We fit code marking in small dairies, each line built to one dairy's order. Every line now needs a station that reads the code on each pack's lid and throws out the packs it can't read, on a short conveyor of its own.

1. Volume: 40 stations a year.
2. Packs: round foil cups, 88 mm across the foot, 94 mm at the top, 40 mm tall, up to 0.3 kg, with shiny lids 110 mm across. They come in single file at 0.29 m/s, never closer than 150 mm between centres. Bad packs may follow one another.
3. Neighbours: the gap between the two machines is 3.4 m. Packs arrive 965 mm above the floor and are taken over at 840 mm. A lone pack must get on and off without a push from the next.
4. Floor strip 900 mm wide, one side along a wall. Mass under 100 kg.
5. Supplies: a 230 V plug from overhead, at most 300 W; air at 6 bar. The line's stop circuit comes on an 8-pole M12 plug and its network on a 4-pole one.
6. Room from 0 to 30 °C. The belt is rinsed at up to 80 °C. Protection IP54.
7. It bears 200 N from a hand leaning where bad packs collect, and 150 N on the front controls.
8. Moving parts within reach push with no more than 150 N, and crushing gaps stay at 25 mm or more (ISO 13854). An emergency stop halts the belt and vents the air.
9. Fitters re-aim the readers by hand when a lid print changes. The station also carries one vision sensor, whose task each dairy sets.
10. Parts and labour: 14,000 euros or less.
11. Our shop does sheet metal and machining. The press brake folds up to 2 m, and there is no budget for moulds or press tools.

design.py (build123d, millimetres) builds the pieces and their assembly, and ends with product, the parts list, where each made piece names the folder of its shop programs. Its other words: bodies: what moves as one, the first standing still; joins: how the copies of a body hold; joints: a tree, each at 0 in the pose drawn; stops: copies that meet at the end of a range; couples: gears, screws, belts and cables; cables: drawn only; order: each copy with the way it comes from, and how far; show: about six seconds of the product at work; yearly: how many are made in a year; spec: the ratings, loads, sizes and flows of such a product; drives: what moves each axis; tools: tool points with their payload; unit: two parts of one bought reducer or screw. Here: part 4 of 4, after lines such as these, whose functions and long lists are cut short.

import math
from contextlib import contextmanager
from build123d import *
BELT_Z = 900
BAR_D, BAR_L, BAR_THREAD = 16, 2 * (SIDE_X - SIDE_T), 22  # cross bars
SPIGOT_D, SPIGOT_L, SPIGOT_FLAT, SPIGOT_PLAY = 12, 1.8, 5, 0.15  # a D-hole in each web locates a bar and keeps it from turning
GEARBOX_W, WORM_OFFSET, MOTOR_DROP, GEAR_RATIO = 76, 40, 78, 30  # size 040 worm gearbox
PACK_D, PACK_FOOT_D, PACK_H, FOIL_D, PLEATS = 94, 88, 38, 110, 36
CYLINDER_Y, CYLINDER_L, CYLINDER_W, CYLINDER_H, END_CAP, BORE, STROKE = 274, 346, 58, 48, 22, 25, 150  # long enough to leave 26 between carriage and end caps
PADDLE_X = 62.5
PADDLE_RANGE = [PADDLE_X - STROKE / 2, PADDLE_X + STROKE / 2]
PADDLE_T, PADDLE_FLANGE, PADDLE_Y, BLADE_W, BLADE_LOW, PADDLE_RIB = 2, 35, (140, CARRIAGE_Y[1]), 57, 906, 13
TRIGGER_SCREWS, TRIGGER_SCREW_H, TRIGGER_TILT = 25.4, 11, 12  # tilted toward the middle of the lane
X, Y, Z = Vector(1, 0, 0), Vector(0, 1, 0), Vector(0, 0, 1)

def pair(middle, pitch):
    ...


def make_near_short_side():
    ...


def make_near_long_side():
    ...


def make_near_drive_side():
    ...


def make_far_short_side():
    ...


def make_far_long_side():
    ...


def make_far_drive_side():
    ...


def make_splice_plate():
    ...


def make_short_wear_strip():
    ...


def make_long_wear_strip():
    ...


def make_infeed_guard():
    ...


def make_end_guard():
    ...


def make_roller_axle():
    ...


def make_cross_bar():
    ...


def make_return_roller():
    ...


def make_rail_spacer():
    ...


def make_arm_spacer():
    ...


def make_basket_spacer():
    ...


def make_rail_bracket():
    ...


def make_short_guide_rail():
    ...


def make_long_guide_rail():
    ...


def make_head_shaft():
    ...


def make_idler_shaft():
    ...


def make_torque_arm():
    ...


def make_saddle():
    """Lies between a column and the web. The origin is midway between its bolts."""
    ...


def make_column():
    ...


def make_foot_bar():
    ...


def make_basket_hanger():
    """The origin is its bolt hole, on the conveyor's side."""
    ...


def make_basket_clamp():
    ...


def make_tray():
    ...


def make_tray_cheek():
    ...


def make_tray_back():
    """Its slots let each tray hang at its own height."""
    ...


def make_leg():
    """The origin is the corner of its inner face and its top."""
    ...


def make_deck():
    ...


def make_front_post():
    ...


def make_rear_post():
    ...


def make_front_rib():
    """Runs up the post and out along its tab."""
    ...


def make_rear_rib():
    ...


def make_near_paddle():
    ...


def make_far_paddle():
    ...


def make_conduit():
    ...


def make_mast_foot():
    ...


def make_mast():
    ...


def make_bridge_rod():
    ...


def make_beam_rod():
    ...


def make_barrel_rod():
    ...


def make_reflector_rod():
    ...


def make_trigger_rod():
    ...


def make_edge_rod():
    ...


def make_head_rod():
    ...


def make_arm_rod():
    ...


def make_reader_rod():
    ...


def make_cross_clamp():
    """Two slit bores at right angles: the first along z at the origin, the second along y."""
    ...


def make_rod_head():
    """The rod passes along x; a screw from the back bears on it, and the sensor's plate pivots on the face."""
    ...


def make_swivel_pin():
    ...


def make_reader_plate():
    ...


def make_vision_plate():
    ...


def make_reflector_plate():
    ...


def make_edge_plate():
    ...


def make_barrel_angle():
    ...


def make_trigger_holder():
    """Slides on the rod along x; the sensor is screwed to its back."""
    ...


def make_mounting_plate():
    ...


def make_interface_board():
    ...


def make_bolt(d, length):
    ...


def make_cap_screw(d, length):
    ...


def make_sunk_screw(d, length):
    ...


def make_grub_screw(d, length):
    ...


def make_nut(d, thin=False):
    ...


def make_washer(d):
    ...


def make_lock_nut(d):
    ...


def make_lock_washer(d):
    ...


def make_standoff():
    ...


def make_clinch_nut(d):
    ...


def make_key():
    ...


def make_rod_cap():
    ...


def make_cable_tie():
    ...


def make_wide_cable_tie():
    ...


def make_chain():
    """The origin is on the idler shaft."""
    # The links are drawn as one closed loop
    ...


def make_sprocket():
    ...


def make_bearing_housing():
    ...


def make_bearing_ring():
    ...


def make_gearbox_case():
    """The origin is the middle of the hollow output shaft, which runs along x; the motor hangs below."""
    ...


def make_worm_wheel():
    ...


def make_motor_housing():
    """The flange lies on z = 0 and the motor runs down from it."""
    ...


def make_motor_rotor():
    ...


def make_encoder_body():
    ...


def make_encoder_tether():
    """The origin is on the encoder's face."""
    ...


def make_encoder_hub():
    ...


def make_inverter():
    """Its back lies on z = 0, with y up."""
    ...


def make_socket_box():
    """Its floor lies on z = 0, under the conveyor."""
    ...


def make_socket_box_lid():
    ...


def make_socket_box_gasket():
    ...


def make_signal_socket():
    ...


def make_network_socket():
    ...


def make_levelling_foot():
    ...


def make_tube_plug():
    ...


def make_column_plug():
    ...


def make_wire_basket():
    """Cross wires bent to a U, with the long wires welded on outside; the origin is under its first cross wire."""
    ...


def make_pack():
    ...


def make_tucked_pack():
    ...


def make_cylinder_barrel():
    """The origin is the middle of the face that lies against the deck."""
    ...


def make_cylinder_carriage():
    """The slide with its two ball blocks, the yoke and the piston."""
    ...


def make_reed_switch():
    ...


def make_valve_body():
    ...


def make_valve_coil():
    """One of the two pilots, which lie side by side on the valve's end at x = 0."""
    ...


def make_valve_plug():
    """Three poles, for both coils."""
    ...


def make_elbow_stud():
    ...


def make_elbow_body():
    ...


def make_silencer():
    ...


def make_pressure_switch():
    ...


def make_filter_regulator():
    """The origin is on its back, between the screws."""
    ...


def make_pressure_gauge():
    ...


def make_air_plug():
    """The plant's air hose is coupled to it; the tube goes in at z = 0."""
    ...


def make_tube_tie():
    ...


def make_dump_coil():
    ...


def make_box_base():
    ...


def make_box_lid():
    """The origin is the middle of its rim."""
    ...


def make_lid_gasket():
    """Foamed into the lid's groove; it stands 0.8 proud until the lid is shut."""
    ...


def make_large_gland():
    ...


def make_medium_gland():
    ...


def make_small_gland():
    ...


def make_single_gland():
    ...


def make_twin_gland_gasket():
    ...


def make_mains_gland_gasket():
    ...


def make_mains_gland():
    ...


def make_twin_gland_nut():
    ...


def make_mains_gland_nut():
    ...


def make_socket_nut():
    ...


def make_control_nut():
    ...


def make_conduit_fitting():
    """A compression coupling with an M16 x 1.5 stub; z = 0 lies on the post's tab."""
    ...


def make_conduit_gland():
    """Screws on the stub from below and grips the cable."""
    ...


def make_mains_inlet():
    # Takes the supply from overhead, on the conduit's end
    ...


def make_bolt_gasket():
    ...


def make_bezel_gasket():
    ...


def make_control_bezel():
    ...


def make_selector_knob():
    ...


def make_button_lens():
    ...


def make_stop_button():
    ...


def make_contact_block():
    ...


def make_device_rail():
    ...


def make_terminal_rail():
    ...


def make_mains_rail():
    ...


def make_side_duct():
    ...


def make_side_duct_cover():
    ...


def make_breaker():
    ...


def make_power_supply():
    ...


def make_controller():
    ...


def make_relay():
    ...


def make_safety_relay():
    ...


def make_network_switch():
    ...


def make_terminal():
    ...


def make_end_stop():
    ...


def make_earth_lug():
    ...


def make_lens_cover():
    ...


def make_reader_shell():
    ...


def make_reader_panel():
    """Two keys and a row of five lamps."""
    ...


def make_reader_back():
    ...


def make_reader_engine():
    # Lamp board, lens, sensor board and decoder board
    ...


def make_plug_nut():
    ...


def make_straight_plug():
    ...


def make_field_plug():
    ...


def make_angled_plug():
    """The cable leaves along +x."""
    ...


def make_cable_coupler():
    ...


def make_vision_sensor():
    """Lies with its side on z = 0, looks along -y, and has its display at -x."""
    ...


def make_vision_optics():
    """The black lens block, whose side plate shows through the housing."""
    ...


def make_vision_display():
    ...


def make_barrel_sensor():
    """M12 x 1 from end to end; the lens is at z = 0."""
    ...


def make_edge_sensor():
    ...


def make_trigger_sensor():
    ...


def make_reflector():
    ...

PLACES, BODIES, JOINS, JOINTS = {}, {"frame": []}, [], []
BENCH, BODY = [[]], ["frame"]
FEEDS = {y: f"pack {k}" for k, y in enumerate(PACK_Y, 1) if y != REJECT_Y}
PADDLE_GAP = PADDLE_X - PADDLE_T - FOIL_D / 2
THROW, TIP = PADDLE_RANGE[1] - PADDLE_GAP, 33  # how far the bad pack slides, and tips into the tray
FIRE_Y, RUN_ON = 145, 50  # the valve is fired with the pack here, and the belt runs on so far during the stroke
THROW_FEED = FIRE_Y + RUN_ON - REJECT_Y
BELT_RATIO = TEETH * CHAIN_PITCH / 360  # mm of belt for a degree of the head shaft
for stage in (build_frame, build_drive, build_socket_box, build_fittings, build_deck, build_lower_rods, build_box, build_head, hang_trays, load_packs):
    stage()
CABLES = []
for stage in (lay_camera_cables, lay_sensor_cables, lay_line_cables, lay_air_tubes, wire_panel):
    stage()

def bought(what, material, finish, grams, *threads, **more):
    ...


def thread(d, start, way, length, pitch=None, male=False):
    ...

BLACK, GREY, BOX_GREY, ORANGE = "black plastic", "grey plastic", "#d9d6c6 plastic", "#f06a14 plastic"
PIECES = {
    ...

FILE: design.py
    "Barrel sensor": bought("retro-reflective sensor M12, polarised, 24 V 0.5 W", "stainless steel 316", "stainless steel", 22, thread(12, (0, 0, 0), Z, 30, 1, True), thread(12, (0, 0, 35), Z, 10, 1, True)),
    "Edge sensor": bought("diffuse photoelectric sensor M8, 24 V 0.4 W", "stainless steel 316", "stainless steel", 9, thread(8, (0, 0, 0), Z, 24, 1, True)),
    "Trigger sensor": bought("photoelectric sensor with background suppression, 24 V 0.6 W", "PBT", BLACK, 15, *[thread(3, (x, 8, 0), Y, 12) for x in pair(0, TRIGGER_SCREWS)]),
    "Reflector": bought("prism reflector 40 x 56", "acrylic", "#b5ad98 plastic", 16),
}
PIECES["Cross bar"]["threads"] = [thread(8, (0, 0, -SPIGOT_L), Z, BAR_THREAD), thread(8, (0, 0, BAR_L + SPIGOT_L), -Z, BAR_THREAD)]


AIR_BAR = 2.5  # set by the gauge and locked with the regulator's key: it keeps the open paddle under 150 N, with room for both to stray
PADDLE_FORCE = round(AIR_BAR / 10 * math.pi * BORE ** 2 / 4)


def belt_to(travel):
    return {"belt": travel / BELT_RATIO, **dict.fromkeys(FEEDS.values(), travel)}


def copies(name, piece):
    return [place * piece for place in PLACES[name]]


if __name__ == "__main__":
    assembly = Compound(children=[
        *copies("Near short side", make_near_short_side()),  # Near short side
        *copies("Near long side", make_near_long_side()),  # Near long side
        *copies("Near drive side", make_near_drive_side()),  # Near drive side
        *copies("Far short side", make_far_short_side()),  # Far short side
        *copies("Far long side", make_far_long_side()),  # Far long side
        *copies("Far drive side", make_far_drive_side()),  # Far drive side
        *copies("Splice plate", make_splice_plate()),  # Splice plate
        *copies("End guard", make_end_guard()),  # End guard
        *copies("Infeed guard", make_infeed_guard()),  # Infeed guard
        *copies("Short wear strip", make_short_wear_strip()),  # Short wear strip
        *copies("Long wear strip", make_long_wear_strip()),  # Long wear strip
        *copies("Cross bar", make_cross_bar()),  # Cross bar
        *copies("Roller axle", make_roller_axle()),  # Roller axle
        *copies("Return roller", make_return_roller()),  # Return roller
        *copies("Rail spacer", make_rail_spacer()),  # Rail spacer
        *copies("Arm spacer", make_arm_spacer()),  # Arm spacer
        *copies("Rail bracket", make_rail_bracket()),  # Rail bracket
        *copies("Short guide rail", make_short_guide_rail()),  # Short guide rail
        *copies("Long guide rail", make_long_guide_rail()),  # Long guide rail
        *copies("Head shaft", make_head_shaft()),  # Head shaft
        *copies("Idler shaft", make_idler_shaft()),  # Idler shaft
        *copies("Torque arm", make_torque_arm()),  # Torque arm
        *copies("Saddle", make_saddle()),  # Saddle
        *copies("Column", make_column()),  # Column
        *copies("Foot bar", make_foot_bar()),  # Foot bar
        *copies("Basket hanger", make_basket_hanger()),  # Basket hanger
        *copies("Basket spacer", make_basket_spacer()),  # Basket spacer
        *copies("Basket clamp", make_basket_clamp()),  # Basket clamp
        *copies("Tray", make_tray()),  # Tray
        *copies("Tray cheek", make_tray_cheek()),  # Tray cheek
        *copies("Tray back", make_tray_back()),  # Tray back
        *copies("Leg", make_leg()),  # Leg
        *copies("Deck", make_deck()),  # Deck
        *copies("Front post", make_front_post()),  # Front post
        *copies("Rear post", make_rear_post()),  # Rear post
        *copies("Front rib", make_front_rib()),  # Front rib
        *copies("Rear rib", make_rear_rib()),  # Rear rib
        *copies("Near paddle", make_near_paddle()),  # Near paddle
        *copies("Far paddle", make_far_paddle()),  # Far paddle
        *copies("Conduit", make_conduit()),  # Conduit
        *copies("Mast foot", make_mast_foot()),  # Mast foot
        *copies("Mast", make_mast()),  # Mast
        *copies("Bridge rod", make_bridge_rod()),  # Bridge rod
        *copies("Beam rod", make_beam_rod()),  # Beam rod
        *copies("Barrel rod", make_barrel_rod()),  # Barrel rod
        *copies("Reflector rod", make_reflector_rod()),  # Reflector rod
        *copies("Trigger rod", make_trigger_rod()),  # Trigger rod
        *copies("Edge rod", make_edge_rod()),  # Edge rod
        *copies("Head rod", make_head_rod()),  # Head rod
        *copies("Arm rod", make_arm_rod()),  # Arm rod
        *copies("Reader rod", make_reader_rod()),  # Reader rod
        *copies("Cross clamp", make_cross_clamp()),  # Cross clamp
        *copies("Rod head", make_rod_head()),  # Rod head
        *copies("Swivel pin", make_swivel_pin()),  # Swivel pin
        *copies("Reader plate", make_reader_plate()),  # Reader plate
        *copies("Vision plate", make_vision_plate()),  # Vision plate
        *copies("Reflector plate", make_reflector_plate()),  # Reflector plate
        *copies("Edge plate", make_edge_plate()),  # Edge plate
        *copies("Barrel angle", make_barrel_angle()),  # Barrel angle
        *copies("Trigger holder", make_trigger_holder()),  # Trigger holder
        *copies("Mounting plate", make_mounting_plate()),  # Mounting plate
        *copies("Interface board", make_interface_board()),  # Interface board
        *copies("Earth lug", make_earth_lug()),  # Earth lug
        *copies("Levelling foot", make_levelling_foot()),  # Levelling foot
        *copies("Tube plug", make_tube_plug()),  # Tube plug
        *copies("Column plug", make_column_plug()),  # Column plug
        *copies("Sprocket", make_sprocket()),  # Sprocket
        *copies("Key", make_key()),  # Key
        *copies("Bearing housing", make_bearing_housing()),  # Bearing housing
        *copies("Bearing ring", make_bearing_ring()),  # Bearing ring
        *copies("Chain", make_chain()),  # Chain
        *copies("Gearbox case", make_gearbox_case()),  # Gearbox case
        *copies("Worm wheel", make_worm_wheel()),  # Worm wheel

        *copies("Motor housing", make_motor_housing()),  # Motor housing
        *copies("Motor rotor", make_motor_rotor()),  # Motor rotor
        *copies("Encoder body", make_encoder_body()),  # Encoder body
        *copies("Encoder hub", make_encoder_hub()),  # Encoder hub
        *copies("Encoder tether", make_encoder_tether()),  # Encoder tether
        *copies("Inverter", make_inverter()),  # Inverter
        *copies("Socket box", make_socket_box()),  # Socket box
        *copies("Socket box lid", make_socket_box_lid()),  # Socket box lid
        *copies("Socket box gasket", make_socket_box_gasket()),  # Socket box gasket
        *copies("Signal socket", make_signal_socket()),  # Signal socket
        *copies("Network socket", make_network_socket()),  # Network socket
        *copies("Socket nut", make_socket_nut()),  # Socket nut
        *copies("Wire basket", make_wire_basket()),  # Wire basket
        *copies("Filter regulator", make_filter_regulator()),  # Filter regulator
        *copies("Dump coil", make_dump_coil()),  # Dump coil
        *copies("Pressure gauge", make_pressure_gauge()),  # Pressure gauge
        *copies("Air plug", make_air_plug()),  # Air plug
        *copies("Elbow stud", make_elbow_stud()),  # Elbow stud
        *copies("Elbow body", make_elbow_body()),  # Elbow body
        *copies("Cylinder barrel", make_cylinder_barrel()),  # Cylinder barrel
        *copies("Cylinder carriage", make_cylinder_carriage()),  # Cylinder carriage
        *copies("Reed switch", make_reed_switch()),  # Reed switch
        *copies("Valve body", make_valve_body()),  # Valve body
        *copies("Valve coil", make_valve_coil()),  # Valve coil
        *copies("Valve plug", make_valve_plug()),  # Valve plug
        *copies("Silencer", make_silencer()),  # Silencer
        *copies("Pressure switch", make_pressure_switch()),  # Pressure switch
        *copies("Barrel sensor", make_barrel_sensor()),  # Barrel sensor
        *copies("Angled plug nut", make_plug_nut()),  # Angled plug nut
        *copies("Angled plug", make_angled_plug()),  # Angled plug
        *copies("Reflector", make_reflector()),  # Reflector
        *copies("Trigger sensor", make_trigger_sensor()),  # Trigger sensor
        *copies("Edge sensor", make_edge_sensor()),  # Edge sensor
        *copies("Rod cap", make_rod_cap()),  # Rod cap
        *copies("Cable tie", make_cable_tie()),  # Cable tie
        *copies("Tube tie", make_tube_tie()),  # Tube tie
        *copies("Cable coupler", make_cable_coupler()),  # Cable coupler
        *copies("Box base", make_box_base()),  # Box base
        *copies("Mains gland gasket", make_mains_gland_gasket()),  # Mains gland gasket
        *copies("Mains gland", make_mains_gland()),  # Mains gland
        *copies("Mains gland nut", make_mains_gland_nut()),  # Mains gland nut
        *copies("Twin gland gasket", make_twin_gland_gasket()),  # Twin gland gasket
        *copies("Large gland", make_large_gland()),  # Large gland
        *copies("Twin gland nut", make_twin_gland_nut()),  # Twin gland nut
        *copies("Medium gland", make_medium_gland()),  # Medium gland
        *copies("Small gland", make_small_gland()),  # Small gland
        *copies("Single gland", make_single_gland()),  # Single gland
        *copies("Bolt gasket", make_bolt_gasket()),  # Bolt gasket
        *copies("Standoff", make_standoff()),  # Standoff
        *copies("Device rail", make_device_rail()),  # Device rail
        *copies("Terminal rail", make_terminal_rail()),  # Terminal rail
        *copies("Mains rail", make_mains_rail()),  # Mains rail
        *copies("Side duct", make_side_duct()),  # Side duct
        *copies("Breaker", make_breaker()),  # Breaker
        *copies("Power supply", make_power_supply()),  # Power supply
        *copies("Controller", make_controller()),  # Controller
        *copies("Relay", make_relay()),  # Relay
        *copies("Safety relay", make_safety_relay()),  # Safety relay
        *copies("Network switch", make_network_switch()),  # Network switch
        *copies("Terminal", make_terminal()),  # Terminal
        *copies("End stop", make_end_stop()),  # End stop
        *copies("Earth terminal", make_terminal()),  # Earth terminal
        *copies("Side duct cover", make_side_duct_cover()),  # Side duct cover
        *copies("Box lid", make_box_lid()),  # Box lid
        *copies("Lid gasket", make_lid_gasket()),  # Lid gasket
        *copies("Bezel gasket", make_bezel_gasket()),  # Bezel gasket
        *copies("Selector bezel", make_control_bezel()),  # Selector bezel
        *copies("Selector knob", make_selector_knob()),  # Selector knob
        *copies("Control nut", make_control_nut()),  # Control nut
        *copies("Contact block", make_contact_block()),  # Contact block
        *copies("Button bezel", make_control_bezel()),  # Button bezel
        *copies("Button lens", make_button_lens()),  # Button lens
        *copies("Stop bezel", make_control_bezel()),  # Stop bezel
        *copies("Stop button", make_stop_button()),  # Stop button
        *copies("Stop contacts", make_contact_block()),  # Stop contacts
        *copies("Conduit fitting", make_conduit_fitting()),  # Conduit fitting
        *copies("Conduit gland", make_conduit_gland()),  # Conduit gland
        *copies("Mains inlet", make_mains_inlet()),  # Mains inlet
        *copies("Reader back", make_reader_back()),  # Reader back
        *copies("Reader shell", make_reader_shell()),  # Reader shell
        *copies("Reader panel", make_reader_panel()),  # Reader panel
        *copies("Reader engine", make_reader_engine()),  # Reader engine
        *copies("Frosted lens cover", make_lens_cover()),  # Frosted lens cover
        *copies("Power plug nut", make_plug_nut()),  # Power plug nut
        *copies("Power plug", make_straight_plug()),  # Power plug
        *copies("Metal plug nut", make_plug_nut()),  # Metal plug nut
        *copies("Metal plug", make_straight_plug()),  # Metal plug
        *copies("Vision sensor", make_vision_sensor()),  # Vision sensor
        *copies("Vision optics", make_vision_optics()),  # Vision optics
        *copies("Vision display", make_vision_display()),  # Vision display
        *copies("Field plug nut", make_plug_nut()),  # Field plug nut
        *copies("Field plug", make_field_plug()),  # Field plug
        *copies("Black lens cover", make_lens_cover()),  # Black lens cover
        *copies("Black angled plug nut", make_plug_nut()),  # Black angled plug nut
        *copies("Black angled plug", make_angled_plug()),  # Black angled plug
        *copies("Wide cable tie", make_wide_cable_tie()),  # Wide cable tie
        *copies("Pack", make_pack()),  # Pack
        *copies("Tucked pack", make_tucked_pack()),  # Tucked pack
        *copies("Bolt M10x30", make_bolt(10, 30)),  # Bolt M10x30
        *copies("Bolt M6x16", make_bolt(6, 16)),  # Bolt M6x16
        *copies("Bolt M6x20", make_bolt(6, 20)),  # Bolt M6x20
        *copies("Bolt M8x16", make_bolt(8, 16)),  # Bolt M8x16
        *copies("Bolt M8x20", make_bolt(8, 20)),  # Bolt M8x20
        *copies("Bolt M8x30", make_bolt(8, 30)),  # Bolt M8x30
        *copies("Bolt M8x35", make_bolt(8, 35)),  # Bolt M8x35
        *copies("Bolt M8x65", make_bolt(8, 65)),  # Bolt M8x65
        *copies("Clinch nut M4", make_clinch_nut(4)),  # Clinch nut M4
        *copies("Clinch nut M5", make_clinch_nut(5)),  # Clinch nut M5
        *copies("Grub screw M5x6", make_grub_screw(5, 6)),  # Grub screw M5x6
        *copies("Grub screw M6x12", make_grub_screw(6, 12)),  # Grub screw M6x12
        *copies("Grub screw M6x5", make_grub_screw(6, 5)),  # Grub screw M6x5
        *copies("Grub screw M6x8", make_grub_screw(6, 8)),  # Grub screw M6x8
        *copies("Lock nut M10", make_lock_nut(10)),  # Lock nut M10
        *copies("Lock nut M5", make_lock_nut(5)),  # Lock nut M5
        *copies("Lock nut M6", make_lock_nut(6)),  # Lock nut M6
        *copies("Lock washer M4", make_lock_washer(4)),  # Lock washer M4
        *copies("Lock washer M5", make_lock_washer(5)),  # Lock washer M5
        *copies("Lock washer M6", make_lock_washer(6)),  # Lock washer M6
        *copies("Lock washer M8", make_lock_washer(8)),  # Lock washer M8
        *copies("Nut M12", make_nut(12)),  # Nut M12
        *copies("Nut M4", make_nut(4)),  # Nut M4
        *copies("Nut M8", make_nut(8)),  # Nut M8
        *copies("Screw M3x25", make_cap_screw(3, 25)),  # Screw M3x25
        *copies("Screw M3x30", make_cap_screw(3, 30)),  # Screw M3x30
        *copies("Screw M3x8", make_cap_screw(3, 8)),  # Screw M3x8
        *copies("Screw M4x10", make_cap_screw(4, 10)),  # Screw M4x10
        *copies("Screw M4x12", make_cap_screw(4, 12)),  # Screw M4x12
        *copies("Screw M4x40", make_cap_screw(4, 40)),  # Screw M4x40
        *copies("Screw M4x6", make_cap_screw(4, 6)),  # Screw M4x6
        *copies("Screw M4x8", make_cap_screw(4, 8)),  # Screw M4x8
        *copies("Screw M5x10", make_cap_screw(5, 10)),  # Screw M5x10
        *copies("Screw M5x12", make_cap_screw(5, 12)),  # Screw M5x12
        *copies("Screw M5x45", make_cap_screw(5, 45)),  # Screw M5x45
        *copies("Screw M6x16", make_cap_screw(6, 16)),  # Screw M6x16
        *copies("Screw M6x8", make_cap_screw(6, 8)),  # Screw M6x8
        *copies("Sunk screw M4x12", make_sunk_screw(4, 12)),  # Sunk screw M4x12
        *copies("Sunk screw M5x16", make_sunk_screw(5, 16)),  # Sunk screw M5x16
        *copies("Thin nut M12", make_nut(12, thin=True)),  # Thin nut M12
        *copies("Thin nut M8", make_nut(8, thin=True)),  # Thin nut M8
        *copies("Washer M6", make_washer(6)),  # Washer M6
        *copies("Washer M8", make_washer(8)),  # Washer M8
    ])

product = {
    "name": "Code-reading and reject station for dairy packs",
    "yearly": 40,
    "pieces": PIECES,
    "bodies": BODIES,
    "joins": JOINS,
    "joints": JOINTS,
    "stops": [{"joint": "paddle", "at": at, "between": ["Cylinder carriage-1", "Cylinder barrel-1"]} for at in PADDLE_RANGE],
    "couples": [
        {"follows": "rotor", "drive": "belt", "ratio": GEAR_RATIO, "between": ["Motor rotor-1", "Worm wheel-1"], "unit": True},
        {"follows": "idler", "drive": "belt", "between": ["Sprocket-2", "Sprocket-1"], "belt": "Chain-1"},
    ],
    "drives": [
        {"joint": "belt", "by": ["Motor housing-1", "Motor rotor-1"], "rated": 25, "peak": 50, "speed": 270},  # 1.27 N m x 30 x 0.66; 0.29 m/s
        {"joint": "paddle", "by": ["Cylinder barrel-1", "Cylinder carriage-1"], "rated": 110, "peak": PADDLE_FORCE, "speed": 800},  # the silencers' needles set the speed
    ],
    "tools": [{"on": "Near paddle-1", "at": [PADDLE_X - PADDLE_T, PADDLE_Y[0] + BLADE_W / 2, BELT_Z + PACK_H / 2], "payload_kg": 0.3}],
    # Supply rails
    #   230 V, 6 A:   mains inlet, conduit, 3 x 1 mm2 cable, mains terminals, breaker C6; from there the power supply and, by a grey 3 x 0.75 mm2 cable, the inverter
    #   24 V, 2.5 A:  power supply, bridged terminals; 1.5 A is drawn. The interface board fuses its sensors at 0.5 A
    #   24 V, 0.25 A: through the safety relay, to J9 of the board for the reject valve, and to the terminals for the dump valve
    #   Earth:        earth terminals to mounting plate and deck, deck to conveyor frame, frame to motor; inverter and motor also by the cores of their cables
    #   Air, 6 bar:   coupling plug, filter regulator locked at 2.5 bar, dump valve, gauge, pressure switch, valve port P; ports A and B to the cylinder's ends
    # Loads and sensors: driver or input, and cable
    #   Belt motor, 1.1 A, 2.2 A peak: inverter; grey 4 x 1.5 mm2. The speed is set on the inverter's keypad; the controller starts it by the grey control cable
    #   Belt encoder: the controller's fast counter; grey, along the basket to the terminals
    #   Reject valve, 125 mA a coil: Q1 and Q2 of the board, each pulsed by a controller output; black, three cores, to J2. Without power its spool stays, and the paddle with it
    #   Dump valve, 125 mA: the safety relay; black, from the terminals
    #   Two code readers and the vision sensor, 0.2 A each: supply and trigger from the terminals, black; Ethernet to the network switch, teal or black
    #   Trigger, beam and edge sensors, two reed switches: J1 and J3 to J6 of the board, and from J10 to controller inputs; black or orange
    #   Pressure switch: a controller input; black, to the terminals
    #   Selector, and both lamps: a controller input and two outputs; grey
    #   Emergency stop: two channels, grey, each in series with the line's, black from the socket box, to the safety relay, which watches them for shorts
    #   Safety relay: two contacts open the inverter's two safe torque off inputs, by the control cable; the third drops both valves and vents the cylinder; the fourth tells the controller
    #   Push button: the safety relay's monitored reset; grey. After a reset the belt runs only when the selector has been turned off and on again
    #   Results to the line: network switch to socket box, teal; the ready relay answers in the stop circuit's cable
    "cables": CABLES,
    "order": BENCH[0],
    "show": [
        {"move": {"head.slide": 40, "arm.turn": 12, "slant reader.turn": -20, "vision sensor.turn": 20}, "seconds": 0.7},
        {"move": {"head.slide": 0, "arm.turn": 0, "slant reader.turn": 0, "vision sensor.turn": 0}, "seconds": 0.7},
        {"move": {"selector": 90, "paddle": PADDLE_RANGE[0]}, "seconds": 0.3},
        {"light": True, "seconds": 0.2},
        {"move": belt_to(THROW_FEED - RUN_ON), "seconds": 2.8, "steady": True},
        {"move": {**belt_to(THROW_FEED - RUN_ON * THROW / STROKE), "paddle": PADDLE_GAP}, "seconds": 0.05, "steady": True},
        {"move": {**belt_to(THROW_FEED), "paddle": PADDLE_RANGE[1], "reject.slide": THROW}, "seconds": 0.3, "steady": True},
        {"move": {"reject.turn": TIP}, "seconds": 0.4},
        {"move": {"paddle": PADDLE_RANGE[0]}, "seconds": 0.6},
    ],
    "spec": {
        "grams": 82000,
        "volts": 230,
        "watts": 300,
        "ip": 54,
        "work": [{"drive": "paddle", "by": "fluid", "out": "paddle", "travel": STROKE, "newtons": 10, "rated": PADDLE_FORCE}],
        "loads": [
            {"in": "Cylinder barrel-1", "bar": 6},
            {"on": "Tray-1", "newtons": 200, "way": [0, 0, -1]},  # a leaning hand; full of packs it holds 30
            {"on": "Box lid-1", "newtons": 150, "way": [1, 0, 0]},
            {"on": "Near paddle-1", "newtons": PADDLE_FORCE, "way": [1, 0, 0]},  # stalled on a jam
        ],
    },
}
